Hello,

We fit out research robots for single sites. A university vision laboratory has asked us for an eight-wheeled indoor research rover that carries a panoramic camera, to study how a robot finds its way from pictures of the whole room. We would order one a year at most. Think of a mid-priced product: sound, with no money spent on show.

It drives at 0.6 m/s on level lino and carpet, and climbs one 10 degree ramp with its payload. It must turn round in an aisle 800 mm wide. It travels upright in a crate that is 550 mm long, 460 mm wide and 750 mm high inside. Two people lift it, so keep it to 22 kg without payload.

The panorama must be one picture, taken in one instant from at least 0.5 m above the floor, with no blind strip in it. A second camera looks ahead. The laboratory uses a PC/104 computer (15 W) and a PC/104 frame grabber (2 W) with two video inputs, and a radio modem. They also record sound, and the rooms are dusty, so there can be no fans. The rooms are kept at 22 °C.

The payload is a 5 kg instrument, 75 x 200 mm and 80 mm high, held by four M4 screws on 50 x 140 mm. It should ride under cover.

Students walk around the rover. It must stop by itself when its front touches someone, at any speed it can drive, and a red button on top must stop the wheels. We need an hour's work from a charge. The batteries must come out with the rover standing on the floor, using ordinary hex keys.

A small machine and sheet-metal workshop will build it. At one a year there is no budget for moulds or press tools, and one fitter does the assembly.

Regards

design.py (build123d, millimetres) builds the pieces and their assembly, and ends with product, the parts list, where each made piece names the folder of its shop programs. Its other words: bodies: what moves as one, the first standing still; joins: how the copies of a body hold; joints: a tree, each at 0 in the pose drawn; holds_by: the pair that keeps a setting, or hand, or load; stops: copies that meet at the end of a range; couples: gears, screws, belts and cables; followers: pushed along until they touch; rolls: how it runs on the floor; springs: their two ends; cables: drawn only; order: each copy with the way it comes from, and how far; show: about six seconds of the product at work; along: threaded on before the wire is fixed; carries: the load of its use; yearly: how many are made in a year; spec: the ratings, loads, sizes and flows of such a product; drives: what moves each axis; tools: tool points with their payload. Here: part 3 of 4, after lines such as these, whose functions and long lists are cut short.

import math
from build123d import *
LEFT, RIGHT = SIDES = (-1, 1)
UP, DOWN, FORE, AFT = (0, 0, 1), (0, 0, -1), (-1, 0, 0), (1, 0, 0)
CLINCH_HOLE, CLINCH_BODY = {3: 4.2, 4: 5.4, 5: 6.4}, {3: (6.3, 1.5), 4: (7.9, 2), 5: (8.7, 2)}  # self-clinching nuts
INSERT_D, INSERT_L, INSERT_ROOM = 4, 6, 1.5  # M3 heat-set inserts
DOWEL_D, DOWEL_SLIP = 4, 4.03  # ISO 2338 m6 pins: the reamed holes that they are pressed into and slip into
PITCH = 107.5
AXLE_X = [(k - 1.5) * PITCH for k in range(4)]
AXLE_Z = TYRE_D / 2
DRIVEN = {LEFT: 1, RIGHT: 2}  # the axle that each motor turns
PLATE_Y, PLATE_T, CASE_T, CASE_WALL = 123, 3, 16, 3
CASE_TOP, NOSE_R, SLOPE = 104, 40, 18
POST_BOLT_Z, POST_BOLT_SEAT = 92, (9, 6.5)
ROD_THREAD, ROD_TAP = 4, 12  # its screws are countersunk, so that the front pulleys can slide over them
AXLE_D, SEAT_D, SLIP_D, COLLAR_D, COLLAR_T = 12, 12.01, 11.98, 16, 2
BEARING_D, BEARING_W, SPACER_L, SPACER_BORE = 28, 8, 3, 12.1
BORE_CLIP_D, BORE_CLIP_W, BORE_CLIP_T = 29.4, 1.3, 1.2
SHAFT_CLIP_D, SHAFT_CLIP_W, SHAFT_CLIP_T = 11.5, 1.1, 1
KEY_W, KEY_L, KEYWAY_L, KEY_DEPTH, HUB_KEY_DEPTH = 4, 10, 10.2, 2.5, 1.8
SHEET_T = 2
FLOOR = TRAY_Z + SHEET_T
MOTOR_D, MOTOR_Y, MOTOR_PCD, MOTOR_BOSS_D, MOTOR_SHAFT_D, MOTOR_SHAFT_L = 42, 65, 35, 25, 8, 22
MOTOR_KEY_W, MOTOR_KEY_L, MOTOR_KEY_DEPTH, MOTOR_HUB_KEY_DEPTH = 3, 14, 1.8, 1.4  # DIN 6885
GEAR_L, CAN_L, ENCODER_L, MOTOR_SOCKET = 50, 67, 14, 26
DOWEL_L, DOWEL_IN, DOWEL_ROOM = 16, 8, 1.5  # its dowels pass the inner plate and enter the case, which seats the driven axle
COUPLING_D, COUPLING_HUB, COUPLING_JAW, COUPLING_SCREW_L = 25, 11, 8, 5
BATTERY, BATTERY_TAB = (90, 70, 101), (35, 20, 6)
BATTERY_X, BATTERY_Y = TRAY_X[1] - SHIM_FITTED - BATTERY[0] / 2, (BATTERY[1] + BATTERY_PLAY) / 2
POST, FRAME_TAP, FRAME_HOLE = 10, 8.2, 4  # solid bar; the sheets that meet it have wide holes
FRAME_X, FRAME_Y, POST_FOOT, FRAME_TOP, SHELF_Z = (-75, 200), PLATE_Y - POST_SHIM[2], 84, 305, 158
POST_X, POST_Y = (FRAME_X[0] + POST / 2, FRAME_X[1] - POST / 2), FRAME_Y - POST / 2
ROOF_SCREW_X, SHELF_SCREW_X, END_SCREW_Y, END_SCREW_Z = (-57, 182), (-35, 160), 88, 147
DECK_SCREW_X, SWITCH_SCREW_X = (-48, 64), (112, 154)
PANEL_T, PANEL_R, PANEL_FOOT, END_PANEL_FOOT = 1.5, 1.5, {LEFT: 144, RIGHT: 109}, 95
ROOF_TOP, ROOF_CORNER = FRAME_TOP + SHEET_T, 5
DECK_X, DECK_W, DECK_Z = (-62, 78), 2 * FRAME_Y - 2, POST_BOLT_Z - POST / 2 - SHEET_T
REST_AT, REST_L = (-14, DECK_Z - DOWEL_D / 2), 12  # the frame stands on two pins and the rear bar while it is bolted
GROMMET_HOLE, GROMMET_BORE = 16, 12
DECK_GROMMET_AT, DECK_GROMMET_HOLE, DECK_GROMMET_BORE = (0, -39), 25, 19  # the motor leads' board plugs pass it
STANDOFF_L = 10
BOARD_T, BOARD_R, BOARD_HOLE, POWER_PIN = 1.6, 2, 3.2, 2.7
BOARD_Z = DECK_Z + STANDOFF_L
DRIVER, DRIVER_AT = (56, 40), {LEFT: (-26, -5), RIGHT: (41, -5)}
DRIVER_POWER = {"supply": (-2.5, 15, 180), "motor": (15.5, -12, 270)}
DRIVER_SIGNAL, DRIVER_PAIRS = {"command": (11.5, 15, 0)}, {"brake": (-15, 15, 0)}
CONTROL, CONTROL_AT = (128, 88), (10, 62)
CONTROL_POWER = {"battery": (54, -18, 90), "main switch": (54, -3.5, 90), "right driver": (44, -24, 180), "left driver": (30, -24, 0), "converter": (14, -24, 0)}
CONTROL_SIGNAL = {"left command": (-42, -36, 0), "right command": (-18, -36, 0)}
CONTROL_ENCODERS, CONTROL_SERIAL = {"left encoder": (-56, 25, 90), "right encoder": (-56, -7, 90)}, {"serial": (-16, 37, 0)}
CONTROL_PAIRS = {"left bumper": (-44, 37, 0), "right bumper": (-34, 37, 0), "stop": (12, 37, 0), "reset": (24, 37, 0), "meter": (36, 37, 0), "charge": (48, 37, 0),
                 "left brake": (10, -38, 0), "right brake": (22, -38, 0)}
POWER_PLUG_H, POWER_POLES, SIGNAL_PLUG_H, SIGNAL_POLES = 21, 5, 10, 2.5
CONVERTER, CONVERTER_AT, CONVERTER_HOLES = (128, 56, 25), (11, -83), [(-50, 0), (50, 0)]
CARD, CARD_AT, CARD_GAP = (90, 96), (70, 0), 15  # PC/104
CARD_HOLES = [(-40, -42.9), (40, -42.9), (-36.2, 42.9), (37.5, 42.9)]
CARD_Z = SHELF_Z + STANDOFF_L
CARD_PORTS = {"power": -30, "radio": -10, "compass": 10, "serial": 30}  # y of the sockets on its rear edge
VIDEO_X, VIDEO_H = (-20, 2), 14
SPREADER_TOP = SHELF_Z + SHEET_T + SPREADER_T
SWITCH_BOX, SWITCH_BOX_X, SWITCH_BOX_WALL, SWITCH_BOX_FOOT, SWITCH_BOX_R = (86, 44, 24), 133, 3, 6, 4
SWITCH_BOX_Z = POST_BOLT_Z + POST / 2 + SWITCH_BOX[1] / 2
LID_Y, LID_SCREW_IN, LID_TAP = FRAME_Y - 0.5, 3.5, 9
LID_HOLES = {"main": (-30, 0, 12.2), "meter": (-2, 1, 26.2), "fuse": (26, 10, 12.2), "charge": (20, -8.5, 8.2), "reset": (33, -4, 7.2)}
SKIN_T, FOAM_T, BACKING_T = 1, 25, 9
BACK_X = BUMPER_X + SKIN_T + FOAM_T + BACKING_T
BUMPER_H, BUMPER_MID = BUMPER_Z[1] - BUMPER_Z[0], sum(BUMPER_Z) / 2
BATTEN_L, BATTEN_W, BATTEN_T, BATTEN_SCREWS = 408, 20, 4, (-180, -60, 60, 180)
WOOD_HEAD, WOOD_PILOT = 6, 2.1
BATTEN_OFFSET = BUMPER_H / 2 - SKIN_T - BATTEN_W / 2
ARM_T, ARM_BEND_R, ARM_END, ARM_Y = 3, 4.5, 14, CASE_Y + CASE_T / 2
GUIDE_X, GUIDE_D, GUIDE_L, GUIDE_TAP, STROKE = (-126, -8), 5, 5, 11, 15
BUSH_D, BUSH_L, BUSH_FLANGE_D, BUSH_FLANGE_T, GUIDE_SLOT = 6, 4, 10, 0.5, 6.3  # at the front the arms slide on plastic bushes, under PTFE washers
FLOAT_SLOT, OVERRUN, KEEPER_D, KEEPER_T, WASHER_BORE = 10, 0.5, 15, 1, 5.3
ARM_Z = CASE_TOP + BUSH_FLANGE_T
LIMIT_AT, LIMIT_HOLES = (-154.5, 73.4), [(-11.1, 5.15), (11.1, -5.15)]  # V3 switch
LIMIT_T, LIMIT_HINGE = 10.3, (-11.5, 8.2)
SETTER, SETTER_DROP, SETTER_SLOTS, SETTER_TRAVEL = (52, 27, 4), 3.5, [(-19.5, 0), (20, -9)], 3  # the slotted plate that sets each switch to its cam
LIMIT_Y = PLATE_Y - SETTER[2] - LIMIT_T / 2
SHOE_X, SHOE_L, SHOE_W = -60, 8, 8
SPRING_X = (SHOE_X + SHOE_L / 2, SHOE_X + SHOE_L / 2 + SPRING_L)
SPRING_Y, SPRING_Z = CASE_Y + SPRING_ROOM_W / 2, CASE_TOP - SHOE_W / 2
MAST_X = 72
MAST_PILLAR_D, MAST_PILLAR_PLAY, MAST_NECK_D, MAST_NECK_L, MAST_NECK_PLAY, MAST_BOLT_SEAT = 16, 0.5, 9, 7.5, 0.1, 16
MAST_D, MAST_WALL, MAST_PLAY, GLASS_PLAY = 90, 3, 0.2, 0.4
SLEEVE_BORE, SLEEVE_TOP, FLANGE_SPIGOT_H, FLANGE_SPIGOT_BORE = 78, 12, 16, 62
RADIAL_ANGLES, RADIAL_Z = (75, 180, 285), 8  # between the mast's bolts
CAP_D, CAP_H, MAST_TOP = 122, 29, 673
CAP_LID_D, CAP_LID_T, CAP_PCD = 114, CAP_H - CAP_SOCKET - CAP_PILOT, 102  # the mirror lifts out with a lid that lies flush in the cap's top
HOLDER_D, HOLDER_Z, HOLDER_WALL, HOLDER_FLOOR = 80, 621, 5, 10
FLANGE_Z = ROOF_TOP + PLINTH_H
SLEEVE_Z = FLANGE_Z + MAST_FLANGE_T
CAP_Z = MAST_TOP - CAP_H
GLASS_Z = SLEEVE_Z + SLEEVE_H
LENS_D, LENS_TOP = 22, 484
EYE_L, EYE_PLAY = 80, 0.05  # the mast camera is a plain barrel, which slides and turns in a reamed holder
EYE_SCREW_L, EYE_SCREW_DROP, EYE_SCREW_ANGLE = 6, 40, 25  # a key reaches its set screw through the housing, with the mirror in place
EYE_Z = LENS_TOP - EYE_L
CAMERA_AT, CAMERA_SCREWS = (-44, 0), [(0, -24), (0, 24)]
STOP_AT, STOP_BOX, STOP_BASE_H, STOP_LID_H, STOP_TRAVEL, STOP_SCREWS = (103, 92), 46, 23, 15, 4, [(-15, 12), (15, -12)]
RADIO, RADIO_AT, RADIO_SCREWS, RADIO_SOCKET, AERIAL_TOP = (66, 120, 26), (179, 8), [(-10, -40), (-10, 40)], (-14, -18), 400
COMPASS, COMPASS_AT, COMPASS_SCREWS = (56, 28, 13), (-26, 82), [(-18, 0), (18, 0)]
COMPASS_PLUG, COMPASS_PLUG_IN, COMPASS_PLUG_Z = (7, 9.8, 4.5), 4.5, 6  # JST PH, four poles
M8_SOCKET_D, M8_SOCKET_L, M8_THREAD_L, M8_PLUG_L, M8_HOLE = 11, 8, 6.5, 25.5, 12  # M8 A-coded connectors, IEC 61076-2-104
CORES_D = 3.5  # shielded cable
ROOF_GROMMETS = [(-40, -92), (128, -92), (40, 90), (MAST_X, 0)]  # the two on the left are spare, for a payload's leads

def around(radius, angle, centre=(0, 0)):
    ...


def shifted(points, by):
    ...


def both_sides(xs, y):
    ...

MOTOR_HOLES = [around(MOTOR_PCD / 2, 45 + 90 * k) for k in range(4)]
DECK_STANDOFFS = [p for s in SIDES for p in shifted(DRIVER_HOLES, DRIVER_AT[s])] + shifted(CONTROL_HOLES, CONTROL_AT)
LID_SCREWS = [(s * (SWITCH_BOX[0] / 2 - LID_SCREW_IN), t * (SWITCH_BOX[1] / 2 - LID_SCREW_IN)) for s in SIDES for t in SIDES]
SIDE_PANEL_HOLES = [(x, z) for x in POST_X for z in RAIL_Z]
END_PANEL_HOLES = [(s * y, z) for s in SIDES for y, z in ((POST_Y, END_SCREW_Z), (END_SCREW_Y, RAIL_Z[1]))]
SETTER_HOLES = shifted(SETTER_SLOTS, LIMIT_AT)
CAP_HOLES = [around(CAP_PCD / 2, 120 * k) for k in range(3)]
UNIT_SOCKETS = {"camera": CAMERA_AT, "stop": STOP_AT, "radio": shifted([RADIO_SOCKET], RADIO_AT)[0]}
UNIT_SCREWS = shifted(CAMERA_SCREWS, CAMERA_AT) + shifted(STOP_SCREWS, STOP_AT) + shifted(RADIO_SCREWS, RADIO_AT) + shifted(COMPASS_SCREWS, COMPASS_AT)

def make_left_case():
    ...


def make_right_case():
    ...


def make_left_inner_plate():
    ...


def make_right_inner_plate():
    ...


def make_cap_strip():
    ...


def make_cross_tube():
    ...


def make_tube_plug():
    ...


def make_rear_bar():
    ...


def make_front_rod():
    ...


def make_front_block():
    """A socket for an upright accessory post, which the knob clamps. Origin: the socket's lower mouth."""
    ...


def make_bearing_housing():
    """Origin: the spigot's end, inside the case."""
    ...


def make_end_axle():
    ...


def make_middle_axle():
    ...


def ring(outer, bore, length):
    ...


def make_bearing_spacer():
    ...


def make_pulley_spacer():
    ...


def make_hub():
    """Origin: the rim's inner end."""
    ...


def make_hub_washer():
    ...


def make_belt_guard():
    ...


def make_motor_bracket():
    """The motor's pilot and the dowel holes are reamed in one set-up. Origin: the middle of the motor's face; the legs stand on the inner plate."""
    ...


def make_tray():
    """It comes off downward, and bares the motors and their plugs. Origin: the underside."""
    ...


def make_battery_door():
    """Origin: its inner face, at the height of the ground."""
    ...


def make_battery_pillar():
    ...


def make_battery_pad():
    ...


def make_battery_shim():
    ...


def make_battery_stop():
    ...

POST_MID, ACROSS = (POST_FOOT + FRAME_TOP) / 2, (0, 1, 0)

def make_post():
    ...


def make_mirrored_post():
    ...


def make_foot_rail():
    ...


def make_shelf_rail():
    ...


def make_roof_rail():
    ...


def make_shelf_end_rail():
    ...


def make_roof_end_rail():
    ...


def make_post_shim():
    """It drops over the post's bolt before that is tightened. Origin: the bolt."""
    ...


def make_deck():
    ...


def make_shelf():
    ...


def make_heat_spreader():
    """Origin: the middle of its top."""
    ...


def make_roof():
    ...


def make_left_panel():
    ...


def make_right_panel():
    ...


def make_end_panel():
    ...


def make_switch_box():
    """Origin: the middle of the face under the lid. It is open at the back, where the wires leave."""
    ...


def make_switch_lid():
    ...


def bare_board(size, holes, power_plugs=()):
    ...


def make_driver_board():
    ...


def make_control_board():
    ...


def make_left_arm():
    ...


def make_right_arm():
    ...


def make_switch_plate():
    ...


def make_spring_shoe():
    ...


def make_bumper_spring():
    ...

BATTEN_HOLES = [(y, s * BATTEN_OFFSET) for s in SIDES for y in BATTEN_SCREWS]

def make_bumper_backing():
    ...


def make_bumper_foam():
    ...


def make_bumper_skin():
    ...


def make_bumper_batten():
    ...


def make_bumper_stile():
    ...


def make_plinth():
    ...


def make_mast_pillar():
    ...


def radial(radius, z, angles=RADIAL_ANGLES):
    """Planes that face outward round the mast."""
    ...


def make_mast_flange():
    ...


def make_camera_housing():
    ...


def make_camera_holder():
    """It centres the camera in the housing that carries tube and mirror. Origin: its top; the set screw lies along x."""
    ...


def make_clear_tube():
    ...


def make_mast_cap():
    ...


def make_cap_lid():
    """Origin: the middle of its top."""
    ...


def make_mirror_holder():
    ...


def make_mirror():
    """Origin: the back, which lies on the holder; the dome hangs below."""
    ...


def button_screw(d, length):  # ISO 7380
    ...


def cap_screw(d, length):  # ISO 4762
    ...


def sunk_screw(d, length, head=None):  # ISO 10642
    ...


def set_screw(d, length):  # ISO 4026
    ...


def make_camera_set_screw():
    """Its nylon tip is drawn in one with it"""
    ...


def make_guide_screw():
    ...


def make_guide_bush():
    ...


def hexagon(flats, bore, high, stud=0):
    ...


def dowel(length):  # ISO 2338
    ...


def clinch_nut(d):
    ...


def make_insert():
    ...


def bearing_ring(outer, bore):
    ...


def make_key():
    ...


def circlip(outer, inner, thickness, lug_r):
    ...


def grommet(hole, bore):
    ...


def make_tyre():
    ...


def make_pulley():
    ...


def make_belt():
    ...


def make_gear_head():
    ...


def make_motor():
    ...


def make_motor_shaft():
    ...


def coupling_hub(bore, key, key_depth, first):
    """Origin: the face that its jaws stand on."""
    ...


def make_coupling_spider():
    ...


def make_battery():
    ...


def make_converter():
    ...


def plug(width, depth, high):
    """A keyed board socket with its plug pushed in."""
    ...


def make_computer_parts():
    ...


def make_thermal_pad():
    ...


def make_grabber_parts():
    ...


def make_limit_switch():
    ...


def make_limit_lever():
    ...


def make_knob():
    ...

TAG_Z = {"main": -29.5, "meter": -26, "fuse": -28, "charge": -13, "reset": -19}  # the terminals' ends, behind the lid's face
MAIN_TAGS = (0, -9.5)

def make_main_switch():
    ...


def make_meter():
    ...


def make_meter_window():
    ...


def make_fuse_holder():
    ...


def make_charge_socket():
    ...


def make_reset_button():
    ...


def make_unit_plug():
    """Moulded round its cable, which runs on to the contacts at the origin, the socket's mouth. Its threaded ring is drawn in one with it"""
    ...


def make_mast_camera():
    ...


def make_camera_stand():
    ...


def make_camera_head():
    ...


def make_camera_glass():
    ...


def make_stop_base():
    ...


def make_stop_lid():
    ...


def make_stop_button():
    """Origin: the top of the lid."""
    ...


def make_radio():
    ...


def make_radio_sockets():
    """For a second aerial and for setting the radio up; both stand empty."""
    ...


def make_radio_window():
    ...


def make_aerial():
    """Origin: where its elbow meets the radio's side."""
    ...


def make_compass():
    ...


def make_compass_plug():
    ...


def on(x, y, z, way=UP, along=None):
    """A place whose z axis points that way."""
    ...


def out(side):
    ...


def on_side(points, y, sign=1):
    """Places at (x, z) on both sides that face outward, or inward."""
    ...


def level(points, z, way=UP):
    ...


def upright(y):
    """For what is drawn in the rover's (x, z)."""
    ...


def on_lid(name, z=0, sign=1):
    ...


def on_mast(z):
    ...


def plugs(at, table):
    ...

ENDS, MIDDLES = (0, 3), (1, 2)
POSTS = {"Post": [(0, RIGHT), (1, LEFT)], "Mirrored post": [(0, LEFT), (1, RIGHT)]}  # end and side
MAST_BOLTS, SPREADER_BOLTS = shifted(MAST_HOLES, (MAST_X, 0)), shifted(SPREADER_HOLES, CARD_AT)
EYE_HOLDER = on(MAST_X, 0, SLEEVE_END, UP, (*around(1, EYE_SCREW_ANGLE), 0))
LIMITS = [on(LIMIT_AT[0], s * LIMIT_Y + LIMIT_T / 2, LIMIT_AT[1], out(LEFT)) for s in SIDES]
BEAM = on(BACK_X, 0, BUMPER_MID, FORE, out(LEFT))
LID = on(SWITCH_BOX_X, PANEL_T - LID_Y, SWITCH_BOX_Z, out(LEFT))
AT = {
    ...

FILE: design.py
    "Two-way plug": [p for s in SIDES for p in plugs(DRIVER_AT[s], DRIVER_PAIRS)] + plugs(CONTROL_AT, CONTROL_PAIRS),
    "Board screw": level(DECK_STANDOFFS, BOARD_Z + BOARD_T) + level(shifted(CARD_HOLES, CARD_AT), CARD_Z + 2 * BOARD_T + CARD_GAP),
    "Switch box": [LID], "Switch lid": [LID], "Lid screw": [LID * on(x, y, PANEL_T) for x, y in LID_SCREWS],
    "Switch box screw": level([(x, -POST_Y) for x in SWITCH_SCREW_X], POST_BOLT_Z - POST / 2, DOWN),
    "Main switch": [on_lid("main")], "Meter": [on_lid("meter")], "Meter window": [on_lid("meter")], "Meter nut": [on_lid("meter", -PANEL_T, -1)],
    "Fuse holder": [on_lid("fuse")], "Panel nut": [on_lid("main"), on_lid("fuse", -PANEL_T, -1)],
    "Charge socket": [on_lid("charge")], "Socket nut": [on_lid("charge", -PANEL_T, -1)], "Reset button": [on_lid("reset")], "Reset nut": [on_lid("reset")],
    "Shelf": [on(0, 0, SHELF_Z)], "Shelf screw": level(both_sides(SHELF_SCREW_X, POST_Y), SHELF_Z + SHEET_T),
    "Heat spreader": level([CARD_AT], SPREADER_TOP), "Thermal pad": level([CARD_AT], SPREADER_TOP),
    "Spreader screw": level(SPREADER_BOLTS, SPREADER_TOP), "Spreader nut": level(SPREADER_BOLTS, SHELF_Z, DOWN),
    "Computer": level([CARD_AT], CARD_Z), "Computer parts": level([CARD_AT], CARD_Z + BOARD_T), "Stack spacer": level(shifted(CARD_HOLES, CARD_AT), CARD_Z + BOARD_T),
    "Frame grabber": level([CARD_AT], CARD_Z + BOARD_T + CARD_GAP), "Frame grabber parts": level([CARD_AT], CARD_Z + 2 * BOARD_T + CARD_GAP),
    "Roof": [on(0, 0, FRAME_TOP)], "Roof screw": level(both_sides(ROOF_SCREW_X, POST_Y), ROOF_TOP), "Unit screw": level(UNIT_SCREWS, FRAME_TOP, DOWN),
    "Left panel": [upright(-FRAME_Y)], "Right panel": [upright(FRAME_Y + PANEL_T)],
    "End panel": [on(FRAME_X[0], 0, 0, FORE, out(LEFT)), on(FRAME_X[1], 0, 0, AFT, out(RIGHT))],
    "Panel screw": on_side(SIDE_PANEL_HOLES, FRAME_Y + PANEL_T) + [on(x + way[0] * PANEL_T, y, z, way) for x, way in zip(FRAME_X, (FORE, AFT)) for y, z in END_PANEL_HOLES],
    "Left arm": [on(0, -ARM_Y, ARM_Z)], "Right arm": [on(0, ARM_Y, ARM_Z)], "Guide screw": level(both_sides(GUIDE_X, ARM_Y), CASE_TOP),
    "Guide bush": level(both_sides(GUIDE_X[:1], ARM_Y), CASE_TOP), "Guide washer": level(both_sides(GUIDE_X[:1], ARM_Y), CASE_TOP + BUSH_L),
    "Slide washer": level(both_sides(GUIDE_X[1:], ARM_Y), CASE_TOP), "Keeper washer": level(both_sides(GUIDE_X[1:], ARM_Y), CASE_TOP + GUIDE_L - KEEPER_T),
    "Spring shoe": level(both_sides([SHOE_X], SPRING_Y), ARM_Z), "Shoe screw": level(both_sides([SHOE_X], SPRING_Y), ARM_Z + ARM_T),
    "Bumper spring": [on(SPRING_X[0], s * SPRING_Y, SPRING_Z, AFT) for s in SIDES],
    "Bumper backing": [BEAM], "Bumper foam": [BEAM * on(0, 0, BACKING_T)], "Bumper skin": [BEAM],

    "Bumper batten": [on(BACK_X + BATTEN_T, 0, BUMPER_MID + s * BATTEN_OFFSET, AFT) for s in SIDES],
    "Batten screw": [on(BACK_X + BATTEN_T, y, BUMPER_MID + z, AFT) for y, z in BATTEN_HOLES],
    "Arm screw": [on(BACK_X + BATTEN_T + ARM_T, s * ARM_Y, BUMPER_MID + BATTEN_OFFSET, AFT) for s in SIDES],
    "Bumper stile": [on(BACK_X - BACKING_T, s * ARM_Y, BUMPER_MID, FORE) for s in SIDES], "Stile screw": [on(BACK_X + BATTEN_T, s * ARM_Y, BUMPER_MID - BATTEN_OFFSET, AFT) for s in SIDES],
    "Bumper switch": LIMITS, "Bumper switch lever": LIMITS, "Switch screw": on_side(shifted(LIMIT_HOLES, LIMIT_AT), LIMIT_Y - LIMIT_T / 2, -1),
    "Switch plate": [on(LIMIT_AT[0], s * (PLATE_Y - SETTER[2] / 2) + SETTER[2] / 2, LIMIT_AT[1], out(LEFT)) for s in SIDES], "Setting screw": on_side(SETTER_HOLES, PLATE_Y - SETTER[2], -1),
    "Plinth": on_mast(ROOF_TOP), "Mast pillar": level(MAST_BOLTS, ROOF_TOP), "Mast nut": level(MAST_BOLTS, FRAME_TOP, DOWN),
    "Mast washer": level(MAST_BOLTS, FLANGE_Z + MAST_NECK_L), "Mast bolt": level(MAST_BOLTS, FLANGE_Z + MAST_NECK_L + KEEPER_T),
    "Mast flange": on_mast(FLANGE_Z), "Flange insert": [on(MAST_X, 0, SLEEVE_Z) * Location(p) for p in radial(SLEEVE_BORE / 2 - MAST_PLAY, RADIAL_Z)],
    "Camera holder": [EYE_HOLDER], "Camera set screw": [EYE_HOLDER * on((LENS_D - EYE_PLAY) / 2 + EYE_SCREW_L, 0, -EYE_SCREW_DROP, AFT)], "Mast camera": on_mast(EYE_Z),
    "Camera housing": on_mast(SLEEVE_Z), "Radial screw": [on(MAST_X, 0, SLEEVE_Z) * Location(p) for p in radial(MAST_D / 2, RADIAL_Z)],
    "Clear tube": on_mast(GLASS_Z),
    "Mast cap": on_mast(CAP_Z), "Cap lid": on_mast(MAST_TOP),
    "Cap insert": level(shifted(CAP_HOLES, (MAST_X, 0)), MAST_TOP - CAP_LID_T), "Cap screw": level(shifted(CAP_HOLES, (MAST_X, 0)), MAST_TOP),
    "Mirror holder": on_mast(HOLDER_Z), "Mirror": on_mast(HOLDER_Z), "Mirror screw": on_mast(MAST_TOP),
    "Camera stand": level([CAMERA_AT], ROOF_TOP), "Camera head": level([CAMERA_AT], ROOF_TOP), "Camera glass": level([CAMERA_AT], ROOF_TOP),
    "Stop base": level([STOP_AT], ROOF_TOP), "Stop lid": level([STOP_AT], ROOF_TOP + STOP_BASE_H), "Stop button": level([STOP_AT], ROOF_TOP + STOP_BASE_H + STOP_LID_H),
    "Radio": level([RADIO_AT], ROOF_TOP), "Radio window": level([RADIO_AT], ROOF_TOP), "Radio sockets": level([RADIO_AT], ROOF_TOP),
    "Aerial": [on(RADIO_AT[0] - RADIO[0] / 2 + 5, RADIO_AT[1] - RADIO[1] / 2, ROOF_TOP + RADIO[2] / 2)],
    "Compass": level([COMPASS_AT], ROOF_TOP), "Compass plug": level([COMPASS_AT], ROOF_TOP),
    "Unit plug": level(UNIT_SOCKETS.values(), ROOF_TOP - M8_SOCKET_L, DOWN) + level([(MAST_X, 0)], EYE_Z - M8_SOCKET_L, DOWN),
}


def placed(name, piece):
    return [place * piece for place in AT[name]]


if __name__ == "__main__":
    assembly = Compound(children=[
        *placed("Left case", make_left_case()),  # Left case
        *placed("Right case", make_right_case()),  # Right case
        *placed("Left inner plate", make_left_inner_plate()),  # Left inner plate
        *placed("Right inner plate", make_right_inner_plate()),  # Right inner plate
        *placed("Rest pin", dowel(REST_L)),  # Rest pin
        *placed("Case screw", cap_screw(3, 16)),  # Case screw
        *placed("Case nut", clinch_nut(3)),  # Case nut
        *placed("Side screw", cap_screw(4, 20)),  # Side screw
        *placed("Side nut", clinch_nut(4)),  # Side nut
        *placed("Cap strip", make_cap_strip()),  # Cap strip
        *placed("Strip screw", sunk_screw(3, 8)),  # Strip screw
        *placed("Cross tube", make_cross_tube()),  # Cross tube
        *placed("Tube plug", make_tube_plug()),  # Tube plug
        *placed("Tube screw", button_screw(6, 16)),  # Tube screw
        *placed("Rear bar", make_rear_bar()),  # Rear bar
        *placed("Bar screw", button_screw(6, 16)),  # Bar screw
        *placed("Front rod", make_front_rod()),  # Front rod
        *placed("Rod screw", sunk_screw(ROD_THREAD, 12)),  # Rod screw
        *placed("Front block", make_front_block()),  # Front block
        *placed("Block set screw", set_screw(5, 8)),  # Block set screw
        *placed("Clamp knob", make_knob()),  # Clamp knob
        *placed("Knob nut", hexagon(8, 5, 2.7)),  # Knob nut
        *placed("Bearing housing", make_bearing_housing()),  # Bearing housing
        *placed("Housing screw", button_screw(4, 10)),  # Housing screw
        *placed("Bearing outer ring", bearing_ring(BEARING_D, 17.2)),  # Bearing outer ring
        *placed("Bearing inner ring", bearing_ring(17.1, AXLE_D)),  # Bearing inner ring
        *placed("Bearing spacer", make_bearing_spacer()),  # Bearing spacer
        *placed("Bore circlip", circlip(BORE_CLIP_D, 24.5, BORE_CLIP_T, 11.6)),  # Bore circlip
        *placed("End axle", make_end_axle()),  # End axle
        *placed("Middle axle", make_middle_axle()),  # Middle axle
        *placed("Key", make_key()),  # Key
        *placed("Pulley", make_pulley()),  # Pulley
        *placed("Pulley spacer", make_pulley_spacer()),  # Pulley spacer
        *placed("Shaft circlip", circlip(15, SHAFT_CLIP_D, SHAFT_CLIP_T, 7.4)),  # Shaft circlip
        *placed("Belt", make_belt()),  # Belt
        *placed("Hub", make_hub()),  # Hub
        *placed("Tyre", make_tyre()),  # Tyre
        *placed("Hub washer", make_hub_washer()),  # Hub washer
        *placed("Wheel screw", sunk_screw(5, 12)),  # Wheel screw
        *placed("Belt guard", make_belt_guard()),  # Belt guard
        *placed("Guard screw", button_screw(3, 20)),  # Guard screw
        *placed("Tray", make_tray()),  # Tray
        *placed("Tray screw", button_screw(4, 10)),  # Tray screw
        *placed("Floor screw", button_screw(4, 8)),  # Floor screw
        *placed("Clinch nut", clinch_nut(4)),  # Clinch nut
        *placed("Motor bracket", make_motor_bracket()),  # Motor bracket
        *placed("Dowel", dowel(DOWEL_L)),  # Dowel
        *placed("Saddle screw", sunk_screw(3, 10)),  # Saddle screw
        *placed("Gear head", make_gear_head()),  # Gear head
        *placed("Motor", make_motor()),  # Motor
        *placed("Motor shaft", make_motor_shaft()),  # Motor shaft
        *placed("Motor screw", button_screw(4, 10)),  # Motor screw
        *placed("Coupling axle hub", coupling_hub(AXLE_D, KEY_W, HUB_KEY_DEPTH, 90)),  # Coupling axle hub
        *placed("Coupling motor hub", coupling_hub(MOTOR_SHAFT_D, MOTOR_KEY_W, MOTOR_HUB_KEY_DEPTH, 0)),  # Coupling motor hub
        *placed("Coupling spider", make_coupling_spider()),  # Coupling spider
        *placed("Coupling set screw", set_screw(4, COUPLING_SCREW_L)),  # Coupling set screw
        *placed("Battery", make_battery()),  # Battery
        *placed("Battery pillar", make_battery_pillar()),  # Battery pillar
        *placed("Battery door", make_battery_door()),  # Battery door
        *placed("Battery screw", button_screw(4, 8)),  # Battery screw
        *placed("Battery pad", make_battery_pad()),  # Battery pad
        *placed("Battery shim", make_battery_shim()),  # Battery shim
        *placed("Battery stop", make_battery_stop()),  # Battery stop
        *placed("Post", make_post()),  # Post
        *placed("Mirrored post", make_mirrored_post()),  # Mirrored post
        *placed("Foot rail", make_foot_rail()),  # Foot rail
        *placed("Shelf rail", make_shelf_rail()),  # Shelf rail
        *placed("Roof rail", make_roof_rail()),  # Roof rail
        *placed("Shelf end rail", make_shelf_end_rail()),  # Shelf end rail
        *placed("Roof end rail", make_roof_end_rail()),  # Roof end rail
        *placed("Post bolt", cap_screw(5, 25)),  # Post bolt
        *placed("Post shim", make_post_shim()),  # Post shim
        *placed("Deck", make_deck()),  # Deck
        *placed("Deck screw", button_screw(3, 6)),  # Deck screw
        *placed("Standoff", ring(CLINCH_HOLE[3], 3, STANDOFF_L)),  # Standoff
        *placed("Grommet", grommet(GROMMET_HOLE, GROMMET_BORE)),  # Grommet
        *placed("Deck grommet", grommet(DECK_GROMMET_HOLE, DECK_GROMMET_BORE)),  # Deck grommet
        *placed("Converter", make_converter()),  # Converter
        *placed("Driver board", make_driver_board()),  # Driver board
        *placed("Control board", make_control_board()),  # Control board
        *placed("Power plug", plug(10.2, 5.2, POWER_PLUG_H)),  # Power plug
        *placed("Five-way plug", plug(14.9, 5.8, SIGNAL_PLUG_H)),  # Five-way plug
        *placed("Four-way plug", plug(12.4, 5.8, SIGNAL_PLUG_H)),  # Four-way plug
        *placed("Three-way plug", plug(9.9, 5.8, SIGNAL_PLUG_H)),  # Three-way plug
        *placed("Two-way plug", plug(7.4, 5.8, SIGNAL_PLUG_H)),  # Two-way plug
        *placed("Board screw", button_screw(3, 6)),  # Board screw
        *placed("Switch box", make_switch_box()),  # Switch box
        *placed("Switch lid", make_switch_lid()),  # Switch lid
        *placed("Lid screw", button_screw(3, 8)),  # Lid screw
        *placed("Switch box screw", button_screw(3, 16)),  # Switch box screw
        *placed("Main switch", make_main_switch()),  # Main switch
        *placed("Meter", make_meter()),  # Meter
        *placed("Meter window", make_meter_window()),  # Meter window
        *placed("Meter nut", ring(31, 26, 4)),  # Meter nut
        *placed("Fuse holder", make_fuse_holder()),  # Fuse holder
        *placed("Panel nut", hexagon(14, 12, 2.5)),  # Panel nut
        *placed("Charge socket", make_charge_socket()),  # Charge socket
        *placed("Socket nut", hexagon(11, 8, 2)),  # Socket nut
        *placed("Reset button", make_reset_button()),  # Reset button
        *placed("Reset nut", hexagon(9, 7, 2)),  # Reset nut
        *placed("Shelf", make_shelf()),  # Shelf
        *placed("Shelf screw", button_screw(3, 8)),  # Shelf screw
        *placed("Heat spreader", make_heat_spreader()),  # Heat spreader
        *placed("Spreader screw", sunk_screw(3, 10)),  # Spreader screw
        *placed("Spreader nut", clinch_nut(3)),  # Spreader nut
        *placed("Thermal pad", make_thermal_pad()),  # Thermal pad
        *placed("Computer", bare_board(CARD, CARD_HOLES)),  # Computer
        *placed("Computer parts", make_computer_parts()),  # Computer parts
        *placed("Stack spacer", hexagon(5.5, 3, CARD_GAP, 6)),  # Stack spacer
        *placed("Frame grabber", bare_board(CARD, CARD_HOLES)),  # Frame grabber
        *placed("Frame grabber parts", make_grabber_parts()),  # Frame grabber parts
        *placed("Roof", make_roof()),  # Roof
        *placed("Roof screw", button_screw(3, 8)),  # Roof screw
        *placed("Unit screw", button_screw(3, 6)),  # Unit screw
        *placed("Left panel", make_left_panel()),  # Left panel
        *placed("Right panel", make_right_panel()),  # Right panel
        *placed("End panel", make_end_panel()),  # End panel
        *placed("Panel screw", button_screw(3, 8)),  # Panel screw
        *placed("Left arm", make_left_arm()),  # Left arm
        *placed("Right arm", make_right_arm()),  # Right arm
        *placed("Guide screw", make_guide_screw()),  # Guide screw
        *placed("Guide bush", make_guide_bush()),  # Guide bush
        *placed("Guide washer", ring(BUSH_FLANGE_D, WASHER_BORE, GUIDE_L - BUSH_L)),  # Guide washer
        *placed("Slide washer", ring(KEEPER_D, WASHER_BORE, BUSH_FLANGE_T)),  # Slide washer
        *placed("Keeper washer", ring(KEEPER_D, WASHER_BORE, KEEPER_T)),  # Keeper washer
        *placed("Spring shoe", make_spring_shoe()),  # Spring shoe
        *placed("Shoe screw", sunk_screw(3, 10)),  # Shoe screw
        *placed("Bumper spring", make_bumper_spring()),  # Bumper spring
        *placed("Bumper backing", make_bumper_backing()),  # Bumper backing
        *placed("Bumper foam", make_bumper_foam()),  # Bumper foam
        *placed("Bumper skin", make_bumper_skin()),  # Bumper skin
        *placed("Bumper batten", make_bumper_batten()),  # Bumper batten
        *placed("Batten screw", sunk_screw(3, 12, WOOD_HEAD)),  # Batten screw
        *placed("Arm screw", button_screw(5, 25)),  # Arm screw
        *placed("Bumper stile", make_bumper_stile()),  # Bumper stile
        *placed("Stile screw", button_screw(5, 20)),  # Stile screw
        *placed("Bumper switch", make_limit_switch()),  # Bumper switch
        *placed("Bumper switch lever", make_limit_lever()),  # Bumper switch lever
        *placed("Switch screw", cap_screw(3, 14)),  # Switch screw
        *placed("Switch plate", make_switch_plate()),  # Switch plate
        *placed("Setting screw", button_screw(3, 8)),  # Setting screw
        *placed("Plinth", make_plinth()),  # Plinth
        *placed("Mast pillar", make_mast_pillar()),  # Mast pillar
        *placed("Mast nut", clinch_nut(5)),  # Mast nut
        *placed("Mast washer", ring(KEEPER_D, WASHER_BORE, KEEPER_T)),  # Mast washer
        *placed("Mast bolt", cap_screw(5, 55)),  # Mast bolt
        *placed("Mast flange", make_mast_flange()),  # Mast flange
        *placed("Flange insert", make_insert()),  # Flange insert
        *placed("Camera holder", make_camera_holder()),  # Camera holder
        *placed("Mast camera", make_mast_camera()),  # Mast camera
        *placed("Camera set screw", make_camera_set_screw()),  # Camera set screw
        *placed("Camera housing", make_camera_housing()),  # Camera housing
        *placed("Radial screw", sunk_screw(3, 12)),  # Radial screw
        *placed("Clear tube", make_clear_tube()),  # Clear tube
        *placed("Mast cap", make_mast_cap()),  # Mast cap
        *placed("Cap insert", make_insert()),  # Cap insert
        *placed("Cap lid", make_cap_lid()),  # Cap lid
        *placed("Cap screw", sunk_screw(3, 12)),  # Cap screw
        *placed("Mirror holder", make_mirror_holder()),  # Mirror holder
        *placed("Mirror", make_mirror()),  # Mirror
        *placed("Mirror screw", sunk_screw(6, 20)),  # Mirror screw
        *placed("Camera stand", make_camera_stand()),  # Camera stand
        *placed("Camera head", make_camera_head()),  # Camera head
        *placed("Camera glass", make_camera_glass()),  # Camera glass
        *placed("Stop base", make_stop_base()),  # Stop base
        *placed("Stop lid", make_stop_lid()),  # Stop lid
        *placed("Stop button", make_stop_button()),  # Stop button
        *placed("Radio", make_radio()),  # Radio
        *placed("Radio window", make_radio_window()),  # Radio window
        *placed("Radio sockets", make_radio_sockets()),  # Radio sockets
        *placed("Aerial", make_aerial()),  # Aerial
        *placed("Compass", make_compass()),  # Compass
        *placed("Compass plug", make_compass_plug()),  # Compass plug
        *placed("Unit plug", make_unit_plug()),  # Unit plug
    ])


# ---------------------------------------------------------------- names of copies, steps of assembly

SIDE_NAME = {LEFT: "left", RIGHT: "right"}
BELT_RUNS = [(0, 1), (1, 2), (2, 3)]  # the axles that each belt of a side joins


def copies(name, side=0, axle=None):
    """All copies of a piece, those of one side, or those on one axle."""
    return [f"{name}-{k + 1}" for k, place in enumerate(AT[name])
            if side * place.position.Y >= 0 and (axle is None or abs(place.position.X - AXLE_X[axle]) < PITCH / 3)]


def some(name, first, count):
    return [f"{name}-{first + k}" for k in range(count)]


def handed(name, side):
    return f"{SIDE_NAME[side].title()} {name}-1"


def post(end, side):
    return next(f"{name}-{end + 1}" for name, places in POSTS.items() if (end, side) in places)


def wheel(side, k):
    return f"{SIDE_NAME[side]} wheel {k + 1}"


def axle_copy(side, k):
    return copies("End axle" if k in ENDS else "Middle axle", side, k)[0]


def belt_pulleys(side, run):
    return [copies("Pulley", side, k)[-1 if run == MIDDLES else 0] for k in run]


def belt_copy(side, run):
    return copies("Belt", side)[BELT_RUNS.index(run)]


def put(names, way=UP, travel=40):
    return {"put": [names] if isinstance(names, str) else names, "from": list(way), "travel": travel}


def endwise(names, travel=25, sign=1):
    """Steps for screws and the like, each of which comes along its own axis."""
    ways = {}
    for copy in copies(names) if isinstance(names, str) else names:
        name, k = copy.rsplit("-", 1)
        ways.setdefault(tuple(round(sign * c, 4) + 0 for c in AT[name][int(k) - 1].z_axis.direction), []).append(copy)
    return [put(group, way, travel) for way, group in ways.items()]


def led(names, *path):
    """A step of several straight moves, from the copies' places outward."""
    return {"put": names, "path": [list(move) for move in path]}


def built(name, steps, way=UP, travel=60, path=None):
    """A group that is built aside and then put in."""
    return [{"group": name, "steps": steps}, led([f"@{name}"], *path) if path else put(f"@{name}", way, travel)]


def belt_steps(side, run):
    """Both pulleys go into the belt, and the three slide onto the axles together."""
    steps = [put(belt_pulleys(side, run)), put(belt_copy(side, run), out(-side), 15)]
    return built(f"{SIDE_NAME[side]} belt {run[0] + 1}", steps, out(-side), 50)


def side_steps(side):
    """A case with its axles and all three belts.

    Outward from the driven axle, each housing is drawn along until its belt is tight, and locked. With its wheel off, this can be done again on the rover.
    """
    steps = [put(handed("case", side)), put(copies("Bearing housing", side), out(side), 10), *endwise(copies("Housing screw", side))]
    for k in range(4):
        inner, outer, spacer, key = (copies(name, side, k) for name in ("Bearing inner ring", "Bearing outer ring", "Bearing spacer", "Key"))
        steps += built(f"{wheel(side, k)} axle", [
            put(axle_copy(side, k)), put([inner[0], outer[0]], out(side)), put(spacer[0], out(side)), put([inner[1], outer[1]], out(side)), put(spacer[1], out(side)),
            *endwise(key[:2], 6)], out(side), 75)
    steps += [put(copies("Bore circlip", side), out(side)), *belt_steps(side, BELT_RUNS[0]), *belt_steps(side, BELT_RUNS[2]),
              put([copies("Shaft circlip", side, k)[0] for k in ENDS] + copies("Pulley spacer", side), out(-side)),
              *endwise([copies("Key", side, k)[2] for k in MIDDLES], 6), *belt_steps(side, MIDDLES), put([copies("Shaft circlip", side, k)[0] for k in MIDDLES], out(-side)),
              *endwise(copies("Key", side, DRIVEN[side])[3:], 6), put(copies("Coupling axle hub", side), out(-side), 20), *endwise(copies("Coupling set screw", side)[:1])]
    return built(f"{SIDE_NAME[side]} side", steps, out(side), 60)


def plate_steps(side):
    """An inner plate with its nuts, its belt guard and its motor."""
    motor = [put(copies("Motor bracket", side)), *endwise(copies("Dowel", side)), put([f"{name}-{SIDES.index(side) + 1}" for name in ("Gear head", "Motor", "Motor shaft")], out(-side)),
             *endwise(copies("Motor screw", side), 60), put(copies("Coupling motor hub", side), out(side), 60), *endwise(copies("Coupling set screw", side)[1:]),
             put(copies("Coupling spider", side), out(side), 60)]
    return [put(handed("inner plate", side)), *endwise(copies("Case nut", side) + copies("Side nut", side) + copies("Rest pin", side)),
            put(copies("Belt guard", side), out(-side)), *endwise(copies("Guard screw", side)),
            *built(f"{SIDE_NAME[side]} motor", motor, out(-side), 40), *endwise(copies("Saddle screw", side))]


def wheel_steps(side, k):
    return built(f"{wheel(side, k)} with tyre", [put(copies("Hub", side, k)), put(copies("Tyre", side, k), out(-side))], out(side), 40)


def unit(*names):
    return [f"{name}-1" for name in names]


def board_steps(board, *kinds):
    return built(board, [put(board), put([copy for kind in kinds for copy in kind])])


CHASSIS_STEPS = [
    *plate_steps(LEFT), *built("cross tube", [put("Cross tube-1"), *endwise("Tube plug")], ACROSS), put(unit("Front rod", "Rear bar"), ACROSS), put("Front block-1", ACROSS, 145),
    *built("right plate", plate_steps(RIGHT), ACROSS, 200), *endwise("Tube screw"), *endwise("Rod screw"), *endwise("Bar screw"), *endwise("Block set screw"),
    *built("knob", [put("Clamp knob-1"), put("Knob nut-1", AFT)], FORE, 25),
    *side_steps(LEFT), *side_steps(RIGHT), *endwise("Case screw"), *endwise("Side screw"), *endwise("Cap strip"), *endwise("Strip screw"),
]
TRAY_STEPS = [
    put("Tray-1"), *endwise(some("Clinch nut", 3, 4)), *built("battery stop", [put("Battery stop-1"), put(some("Clinch nut", 1, 2))]), put(copies("Battery pillar")), *endwise("Floor screw"),
]
DOOR_STEPS = [put("Battery door-1"), *endwise("Battery shim"), put("Battery pad-1", DOWN)]
SIDE_RAILS = ("Foot rail", "Shelf rail", "Roof rail")
END_RAILS = ("Shelf end rail", "Roof end rail")
FRAME_STEPS = [
    put(post(0, LEFT)), put(unit(*SIDE_RAILS), AFT), put(post(1, LEFT), AFT), put([c for name in END_RAILS for c in copies(name)], ACROSS),
    put([post(end, RIGHT) for end in range(2)], ACROSS), put([f"{name}-2" for name in SIDE_RAILS], ACROSS),
    *built("deck", [
        put("Deck-1"), put(some("Standoff", 1, 14), DOWN), put("Deck grommet-1"), put("Converter-1"), *endwise(some("Deck screw", 5, 2)),
        *board_steps("Driver board-1", some("Power plug", 1, 2), ["Five-way plug-1"], ["Two-way plug-1"]),
        *board_steps("Driver board-2", some("Power plug", 3, 2), ["Five-way plug-2"], ["Two-way plug-2"]),
        *board_steps("Control board-1", some("Power plug", 5, 5), some("Five-way plug", 3, len(CONTROL_SIGNAL)), copies("Four-way plug"), copies("Three-way plug"),
                     some("Two-way plug", 3, len(CONTROL_PAIRS))),
        *endwise(some("Board screw", 1, 14))], DOWN),
    *endwise(some("Deck screw", 1, 4)),
    *built("switch panel", [
        put("Switch lid-1"), put(unit("Main switch", "Reset button"), out(RIGHT)), put(unit("Meter", "Meter window"), out(LEFT)), put(unit("Fuse holder", "Charge socket"), out(LEFT)),
        *endwise("Reset nut"), *endwise("Panel nut", 30), *endwise("Meter nut", 30), *endwise("Socket nut"), put("Switch box-1", out(RIGHT)), *endwise("Lid screw")], out(LEFT)),
    *endwise("Switch box screw"),
]
BUMPER_STEPS = [
    put("Bumper backing-1"), put(copies("Bumper batten"), AFT), *endwise("Batten screw"), put(copies("Bumper stile"), FORE), *endwise("Stile screw"),
    put(unit("Left arm", "Right arm"), AFT), *endwise("Arm screw", 30), put("Bumper foam-1", FORE), put("Bumper skin-1", FORE),
]
SHELF_STEPS = [
    put("Shelf-1"), put(some("Standoff", 15, 4), DOWN), put(some("Clinch nut", 7, 4), DOWN), *endwise("Spreader nut"),
    put("Heat spreader-1"), *endwise("Spreader screw"), put("Thermal pad-1"), put(unit("Computer", "Computer parts")), *endwise("Stack spacer"),
    put(unit("Frame grabber", "Frame grabber parts")), *endwise(some("Board screw", 15, 4)),
]
MAST_STEPS = [  # camera and mirror are one unit: the camera is set with it lifted off the flange, on its lead's slack, and stays set when it is put back
    put("Camera housing-1"), put("Camera holder-1", UP, 55), put("Mast camera-1", DOWN, 130), *endwise("Camera set screw", 40), put("Unit plug-4", DOWN, 50),
    put("Clear tube-1"), *built("cap", [put("Mast cap-1"), *endwise("Cap insert")]),
    *built("mirror head", [put("Cap lid-1"), put("Mirror holder-1", DOWN), put("Mirror-1", DOWN, 50), *endwise("Mirror screw")], UP, 70), *endwise("Cap screw"),
]
ROOF_STEPS = [
    put("Roof-1"), *endwise("Mast nut"), put(copies("Grommet")),
    put(unit("Camera stand", "Camera head", "Camera glass")), put(unit("Stop base", "Stop lid", "Stop button")), put(unit("Radio", "Radio window", "Radio sockets", "Aerial")),
    put(unit("Compass", "Compass plug")), *endwise("Unit screw"), *endwise(some("Unit plug", 1, 3)),
    put("Plinth-1", UP, 70), *endwise("Mast pillar", 50), *built("flange", [put("Mast flange-1"), *endwise("Flange insert")]), *endwise("Mast washer"), *endwise("Mast bolt", 80),
    *built("mast", MAST_STEPS), *endwise("Radial screw"),
]
ORDER = [
    *CHASSIS_STEPS, *built("frame", FRAME_STEPS, UP, 60), *endwise("Post bolt", 35), put(copies("Post shim"), UP, 25),
    *built("tray", TRAY_STEPS, DOWN, 70), *endwise("Tray screw"),  # the motors are plugged in from below before this
    *[put(copies("Switch plate", s), out(-s)) for s in SIDES], *endwise("Setting screw"),
    *[put(copies("Bumper switch", s) + copies("Bumper switch lever", s), out(-s)) for s in SIDES], *endwise("Switch screw"),
    # Each spring is squeezed in behind its shoe, in the open pocket. The bumper is laid on free of them, and its shoe screws then draw the shoes up to the arms.
    put(copies("Spring shoe"), UP, 15), put(copies("Bumper spring"), UP, 15), *endwise("Guide bush"), *endwise("Slide washer"), *built("bumper", BUMPER_STEPS, UP, 40),
    *endwise("Shoe screw"), *endwise("Guide washer"), *endwise("Keeper washer"), *endwise("Guide screw"),
    *[step for s in SIDES for k in range(4) for step in wheel_steps(s, k)], *endwise("Hub washer"), *endwise("Wheel screw"),
    *built("shelf", SHELF_STEPS, path=[(0, 0, 4), (0, -260, 0)]), *endwise("Shelf screw"), *built("roof", ROOF_STEPS), *endwise("Roof screw"),
    put(copies("Battery"), AFT, 115), *built("battery door", DOOR_STEPS, path=[(3, 0, 0), (0, 0, 2), (75, 0, 0)]), *endwise("Battery screw"),
    led(["End panel-1"], (-8, 0, 0), (0, 0, 40), (-40, 0, 0)), put("End panel-2", AFT), put("Left panel-1", out(LEFT)), led(["Right panel-1"], (0, 3, 0), (0, 0, 10), (0, 40, 0)),
    *endwise("Panel screw"),
]


POWER_D, THIN_D, BEND = 2.6, 1.6, 3.3  # 1.5 mm2 and 0.5 mm2 wire; bend radius in diameters
PLUS, MINUS = POLES = (1, -1)
COLOUR = {PLUS: "red plastic", MINUS: "black plastic"}
RISER = (180, 102)  # in the shelf's notches
LANE_X = 89  # leads cross ahead of the batteries, so that these slide out
PORT_X, PORT_Z = CARD_AT[0] + CARD[0] / 2 + 2, CARD_Z + BOARD_T + 4
VIDEO_Z = CARD_Z + 2 * BOARD_T + CARD_GAP + VIDEO_H
ROOF_LANE_Z = 258  # the leads run at this height under the roof


def lead(d, finish, *corners):
    """A cable that runs straight from corner to corner and is bent round each."""
    points = [Vector(corner) for corner in corners]
    ways = [(b - a).normalized() for a, b in zip(points, points[1:])]
    through = [(points[0], ways[0])]
    for corner, before, after in zip(points[1:], ways, ways[1:]):
        back = BEND * d * math.tan(math.radians(before.get_angle(after) / 2))
        through += [(corner - before * back, before), (corner + after * back, after)]
    through.append((points[-1], ways[-1]))
    return {"d": d, "finish": finish, "through": [["chassis", [round(c, 2) for c in point], [round(c, 4) for c in way]] for point, way in through]}


def rise(point, z):
    return [point, (*point[:2], z)]


def fall(z, point):
    return [(*point[:2], z), point]


def socket(name, side=0, pole=0):
    """The top of a plug on the control board, or on one side's driver."""
    at, power, others = (DRIVER_AT[side], DRIVER_POWER, DRIVER_SIGNAL | DRIVER_PAIRS) if side else (CONTROL_AT, CONTROL_POWER, CONTROL_SIGNAL | CONTROL_ENCODERS | CONTROL_SERIAL | CONTROL_PAIRS)
    (x, y, turn), high, poles = (power[name], POWER_PLUG_H, POWER_POLES) if name in power else (others[name], SIGNAL_PLUG_H, SIGNAL_POLES)
    return (*around(pole * poles / 2, turn, (at[0] + x, at[1] + y)), BOARD_Z + BOARD_T + high)


def tag(name, dx, dz, y):
    """A terminal behind the switch panel, and the point at y straight behind it."""
    x, z = SWITCH_BOX_X + LID_HOLES[name][0] + dx, SWITCH_BOX_Z + LID_HOLES[name][1] + dz
    return [(x, -LID_Y - TAG_Z[name], z), (x, y, z)]


def battery_tab(side, end):
    return BATTERY_X + end * BATTERY_TAB[0], side * (BATTERY_Y + BATTERY_TAB[1]), FLOOR + BATTERY[2] + BATTERY_TAB[2]


def converter_plug(end, pole):
    return CONVERTER_AT[0] + end * 55, CONVERTER_AT[1] + 12 + 3 * pole, DECK_Z + SHEET_T + CONVERTER[2] + 3


def port(name, x, dy=0):
    return [(x, CARD_PORTS[name] + dy, PORT_Z), (PORT_X, CARD_PORTS[name] + dy, PORT_Z)]

def unit_plug(name):
    """The contacts in a roof unit's plug."""
    return *UNIT_SOCKETS[name], ROOF_TOP - M8_SOCKET_L


def to_motor(side, top, dx, dy, pin):
    """Down through the deck's grommet, and into the motor's plug."""
    x, y = DECK_GROMMET_AT[0] + side * dx, DECK_GROMMET_AT[1] + dy
    plug_x, plug_y, z = AXLE_X[DRIVEN[side]] - side * MOTOR_SOCKET, side * (MOTOR_Y - GEAR_L - CAN_L - ENCODER_L / 2), AXLE_Z + pin
    return [(x, y, top), (x, y, z), (x, plug_y, z), (plug_x, plug_y, z)]


def to_panel(name, tags, finish, turn_y, z, cross_y, lean=0):
    """A pair from the switch panel, along the lane, to its plug on the control board."""
    return [lead(THIN_D, finish or COLOUR[p], start, turn, (turn[0] + lean, turn[1], z + p), (LANE_X + p, turn[1], z + p), (LANE_X + p, cross_y + 2 * p, z + p), *fall(z + p, socket(name, 0, p)))
            for p in POLES for start, turn in [tag(name, tags * p, 0, turn_y + p)]]


def bumper_lead(side, pole):
    """From the switch's common or closed contact, over the cross tube and under the front panel."""
    (x, z), y, lane = LIMIT_AT, side * LIMIT_Y, side * (100 + 1.5 * pole)
    start = ([(x + 21.9, y, z + 4.5), (-127, y, z + 4.5), (-127, lane, z + 4.5), (-127, lane, 100)] if pole == PLUS
             else [(x - 9, y, z - 16), (x - 9, y, 51), (x - 9, lane, 51), (-140, lane, 100)])
    top = 122 + 2 * side + 1.5 * pole
    return lead(THIN_D, COLOUR[pole], *start, (-92, lane, 100), (-81, lane, 91), (-60 - pole, lane, 91), (-60 - pole, lane, top), *fall(top, socket(f"{SIDE_NAME[side]} bumper", 0, pole)))


SUPPLY_LEADS = [
    lead(POWER_D, COLOUR[PLUS], *rise(battery_tab(LEFT, 1), 131), *tag("fuse", 3, 0, -74)[::-1]),
    lead(POWER_D, COLOUR[PLUS], *rise(battery_tab(LEFT, -1), 131), *fall(131, battery_tab(RIGHT, -1))),
    lead(POWER_D, COLOUR[PLUS], *tag("fuse", -3, 0, -77), (83, -77, 131), (83, socket("battery", 0, PLUS)[1], 131), *fall(131, socket("battery", 0, PLUS))),
    lead(POWER_D, COLOUR[MINUS], *rise(battery_tab(RIGHT, 1), 135), *fall(135, socket("battery", 0, MINUS))),
    *[lead(POWER_D, COLOUR[PLUS], *tag("main", 0, dz, -82), (x, -82, 127), (x, socket("main switch", 0, p)[1], 127), *fall(127, socket("main switch", 0, p)))
      for p, dz, x in zip(POLES, MAIN_TAGS, (87, 83))],
    *to_panel("charge", 1.5, None, -83, 138, 86, -4), *to_panel("meter", 4, None, -87, 142, 78), *to_panel("reset", 2, "blue plastic", -90, 146, 70),
    *[lead(THIN_D, COLOUR[p], *rise(socket("converter", 0, p), 140 + p), *fall(140 + p, converter_plug(1, p))) for p in POLES],
    *[lead(THIN_D, COLOUR[p], *rise(converter_plug(-1, p), 150), (RISER[0] + 2 * p, 2 * p - RISER[1], 150), (RISER[0] + 2 * p, 2 * p - RISER[1], PORT_Z), *port("power", RISER[0] + 2 * p, 2 * p))
      for p in POLES],
]
DRIVE_LEADS = [
    *[lead(POWER_D, COLOUR[p], *rise(socket(f"{SIDE_NAME[s]} driver", 0, p), z + 1.7 * p), *fall(z + 1.7 * p, socket("supply", s, p))) for s, z in zip(SIDES, (135, 128.5)) for p in POLES],
    *[lead(CORES_D, "grey plastic", *rise(socket(f"{SIDE_NAME[s]} command"), 119), *by, *fall(119, socket("command", s))) for s, by in zip(SIDES, ([], [(42, 23, 119)]))],
    *[lead(THIN_D, "violet plastic", *rise(socket(f"{SIDE_NAME[s]} brake", 0, p), 113), *[(x + p, 17.5 - p, 113) for x in by], *fall(113, socket("brake", s, p)))
      for s, by in zip(SIDES, ((10, -34), ())) for p in POLES],
    *[lead(POWER_D, COLOUR[p], *rise(socket("motor", s, p), 129 + 1.7 * s * p), *to_motor(s, 129 + 1.7 * s * p, 5.5, -1.5 * s * p, 3.4 * p)) for s in SIDES for p in POLES],
    *[lead(CORES_D, "grey plastic", *rise(socket(f"{SIDE_NAME[s]} encoder"), 145 + 2 * s), *to_motor(s, 145 + 2 * s, 2, 4.5, 0)) for s in SIDES],
    *[bumper_lead(s, p) for s in SIDES for p in POLES],
    lead(CORES_D, "yellow plastic", *rise(socket("stop"), 128), (45, 109, 128), (RISER[0] + 4, RISER[1] + 5, 128), (RISER[0] + 4, RISER[1] + 5, ROOF_LANE_Z), *fall(ROOF_LANE_Z, unit_plug("stop"))),
    lead(CORES_D, "grey plastic", *rise(socket("serial"), 149), (RISER[0] - 2, RISER[1] - 2, 149), (RISER[0] - 2, RISER[1] - 2, PORT_Z), *port("serial", RISER[0] - 2)),
]
SENSOR_LEADS = [
    lead(CORES_D, "black plastic", *rise((MAST_X, 0, EYE_Z - M8_SOCKET_L), 282), (MAST_X, -70, 282), (MAST_X, -70, 236), *fall(236, (CARD_AT[0] + VIDEO_X[1], 0, VIDEO_Z))),  # with a loop of slack
    lead(CORES_D, "black plastic", *rise(unit_plug("camera"), ROOF_LANE_Z), *fall(ROOF_LANE_Z, (CARD_AT[0] + VIDEO_X[0], 0, VIDEO_Z))),
    lead(CORES_D, "black plastic", unit_plug("radio"), *port("radio", UNIT_SOCKETS["radio"][0])),
    lead(POWER_D, "white plastic", (COMPASS_AT[0] + COMPASS[0] / 2 + COMPASS_PLUG[0] - COMPASS_PLUG_IN, COMPASS_AT[1], ROOF_TOP + COMPASS_PLUG_Z), (12, COMPASS_AT[1], ROOF_TOP + COMPASS_PLUG_Z),
         (*ROOF_GROMMETS[2], 319), (*ROOF_GROMMETS[2], ROOF_LANE_Z), (140, CARD_PORTS["compass"], 225), *port("compass", 140)),
]

# ---------------------------------------------------------------- pieces

BAR, SHEET = "aluminium 6061-T6", "aluminium 5052-H32"
BODY_BLUE, FRAME_BLUE, MAST_BLUE = "#1f2a63 gloss paint", "#35477a paint", "#1f5588 plastic"
PITCHES = {3: 0.5, 4: 0.7, 5: 0.8, 6: 1}


def made(name, material, finish, **more):
    return {name: {"folder": name.lower().replace(" ", "_"), "material": material, "finish": finish, **more}}


def sold(name, material, finish, grams, **more):
    return {"bought": name, "material": material, "finish": finish, "grams": grams, **more}


def thread(d, start, end, male=False, pitch=None):
    return {"male": male, "d": d, "pitch": pitch or PITCHES[d], "from": list(start), "to": list(end)}


def tapped(points, d, depth):
    return [thread(d, (x, y, 0), (x, y, depth)) for x, y in points]


def m8_thread(x=0, y=0):
    return [thread(8, (x, y, -M8_SOCKET_L), (x, y, M8_THREAD_L + 0.5 - M8_SOCKET_L), False, 1)]


def bush(d, start, end, male):
    return [thread(d, (0, 0, start), (0, 0, end), male, 1)]


MADE = [
    *[(name, BAR, "aluminium") for name in ("Left case", "Right case", "Cap strip", "Cross tube", "Tube plug", "Rear bar", "Front rod", "Front block", "Bearing housing", "Hub", "Hub washer",
                                            "Motor bracket", "Battery stop", "Battery pillar", "Switch box", "Bumper batten", "Bumper stile", "Heat spreader", "Mast pillar", "Camera holder")],
    *[(name, SHEET, "aluminium") for name in ("Left inner plate", "Right inner plate", "Tray", "Battery door", "Post shim", "Switch plate", "Deck", "Shelf", "Roof", "Switch lid")],
    *[(name, SHEET, BODY_BLUE) for name in ("Left panel", "Right panel", "End panel")],
    *[(name, BAR, FRAME_BLUE) for name in (*POSTS, *SIDE_RAILS, *END_RAILS)],
    *[(name, "steel C45", "steel") for name in ("End axle", "Middle axle", "Bearing spacer", "Pulley spacer")],
    *[(name, "stainless steel 420", "stainless steel") for name in ("Left arm", "Right arm")],
    *[(name, "ABS", MAST_BLUE) for name in ("Mast flange", "Camera housing", "Mast cap", "Cap lid", "Mirror holder")],
    *[(name, "foam", "dark grey foam") for name in ("Battery pad", "Battery shim", "Bumper foam")],
    *[(name, "FR4", "green") for name in ("Driver board", "Control board")],
    ("Belt guard", "PETG", "black plastic"), ("Spring shoe", "acetal (POM)", "white plastic"), ("Bumper spring", "spring steel", "steel"), ("Bumper backing", "plywood", "plywood"),
    ("Bumper skin", "fabric", "#2f4590 plastic"), ("Plinth", "HDPE", "white plastic"), ("Clear tube", "acrylic", "clear"), ("Mirror", BAR, "polished aluminium"),
]
STANDARD = {
    "Case screw": "ISO4762 M3x16", "Strip screw": "ISO10642 M3x8", "Tube screw": "ISO7380 M6x16", "Bar screw": "ISO7380 M6x16", "Rod screw": f"ISO10642 M{ROD_THREAD}x12",
    "Block set screw": "ISO4026 M5x8", "Knob nut": "ISO4035 M5", "Housing screw": "ISO7380 M4x10", "Bearing outer ring": "BEARING 6001", "Bearing inner ring": "BEARING 6001", "Wheel screw": "ISO10642 M5x12",
    "Guard screw": "ISO7380 M3x20", "Tray screw": "ISO7380 M4x10", "Floor screw": "ISO7380 M4x8", "Clinch nut": "CLINCH M4", "Motor screw": "ISO7380 M4x10",
    "Coupling set screw": "ISO4026 M4x5", "Battery screw": "ISO7380 M4x8", "Setting screw": "ISO7380 M3x8", "Post bolt": "ISO4762 M5x25", "Deck screw": "ISO7380 M3x6", "Standoff": "STANDOFF M3x10",
    "Board screw": "ISO7380 M3x6", "Lid screw": "ISO7380 M3x8", "Switch box screw": "ISO7380 M3x16", "Charge socket": "JACK 5.5x2.1",
    "Shelf screw": "ISO7380 M3x8", "Roof screw": "ISO7380 M3x8", "Unit screw": "ISO7380 M3x6", "Panel screw": "ISO7380 M3x8", "Shoe screw": "ISO10642 M3x10",
    "Batten screw": "WOOD 3x12", "Arm screw": "ISO7380 M5x25", "Switch screw": "ISO4762 M3x14", "Mast bolt": "ISO4762 M5x55", "Spreader screw": "ISO10642 M3x10",
    "Radial screw": "ISO10642 M3x12", "Cap screw": "ISO10642 M3x12", "Mirror screw": "ISO10642 M6x20", "Flange insert": f"INSERT M3x{INSERT_L}", "Cap insert": f"INSERT M3x{INSERT_L}",
    "Case nut": "CLINCH M3", "Side nut": "CLINCH M4", "Spreader nut": "CLINCH M3", "Mast nut": "CLINCH M5",
    "Side screw": "ISO4762 M4x20", "Saddle screw": "ISO10642 M3x10", "Stile screw": "ISO7380 M5x20", "Dowel": f"ISO2338 {DOWEL_D}x{DOWEL_L}", "Rest pin": f"ISO2338 {DOWEL_D}x{REST_L}",
}
GEAR_MOTOR = "planetary gear motor 42 mm, 24 V 60 W, 30:1, 115 rpm, 3 N m, keyed shaft, encoder 500 lines"
JAW_COUPLING = "jaw coupling 25 x 30, bores 8 and 12 with keyways, 9 N m"
ROLLER_SWITCH = "V3 microswitch with a 25 mm roller lever, 5 A 250 V"
METER, PC104, GRABBER = "panel voltmeter 0 to 30 V, M26 bush", "PC/104 single-board computer, cooled by conduction from its underside, TTL serial port, 12 V 15 W", "PC/104 frame grabber, two video inputs with camera supply, 12 V 2 W"
PAN_CAMERA, STOP_STATION = "colour video camera on its stand, M8 socket, 12 V 2 W", "emergency stop station 46 x 46, 28 mm head, M8 socket, 1 NC 3 A"
MODEM, COMPASS_MODULE = "radio modem with whip aerial, M8 socket, 12 V 3 W", "electronic compass module with a plug-in lead, 5 V 0.2 W"
LARGE_WASHER = "large washer ISO7093 M5, 15 x 1, zinc steel"
UNITS = {
    "Clamp knob": sold("star knob 25, M5x16 stud, DIN 6336", "pa6, glass-filled", "black plastic", 8.6, threads=[thread(5, (0, 0, 0), (0, 0, -16), True)]),
    "Bore circlip": sold("circlip DIN 472 for a 28 bore", "spring steel", "blackened spring steel", 1.8, flexible=True),
    "Shaft circlip": sold("circlip DIN 471 for a 12 shaft", "spring steel", "blackened spring steel", 0.5, flexible=True),
    "Key": sold("parallel key DIN6885 A 4 x 4 x 10, steel C45", "steel C45", "bright steel", 1.2),
    "Pulley": sold("timing pulley HTD 5M, 24 teeth, 9 mm belt, bore 12, keyway", "aluminium 6061", "aluminium", 29),
    "Belt": sold("timing belt round-tooth 5 mm, 9 wide, endless, 335 long, 67 teeth", "rubber", "black rubber", 10, flexible=True),
    "Tyre": sold("solid rubber tyre 100 x 38 for a 48 rim", "rubber NR", "black rubber", 210),
    "Gear head": sold(GEAR_MOTOR, "steel and zinc", "steel", 350, threads=tapped(MOTOR_HOLES, 4, -8)),
    "Motor": sold(GEAR_MOTOR, "zinc steel", "grey zinc steel", 352),
    "Motor shaft": sold(GEAR_MOTOR, "steel C45", "steel", 12),
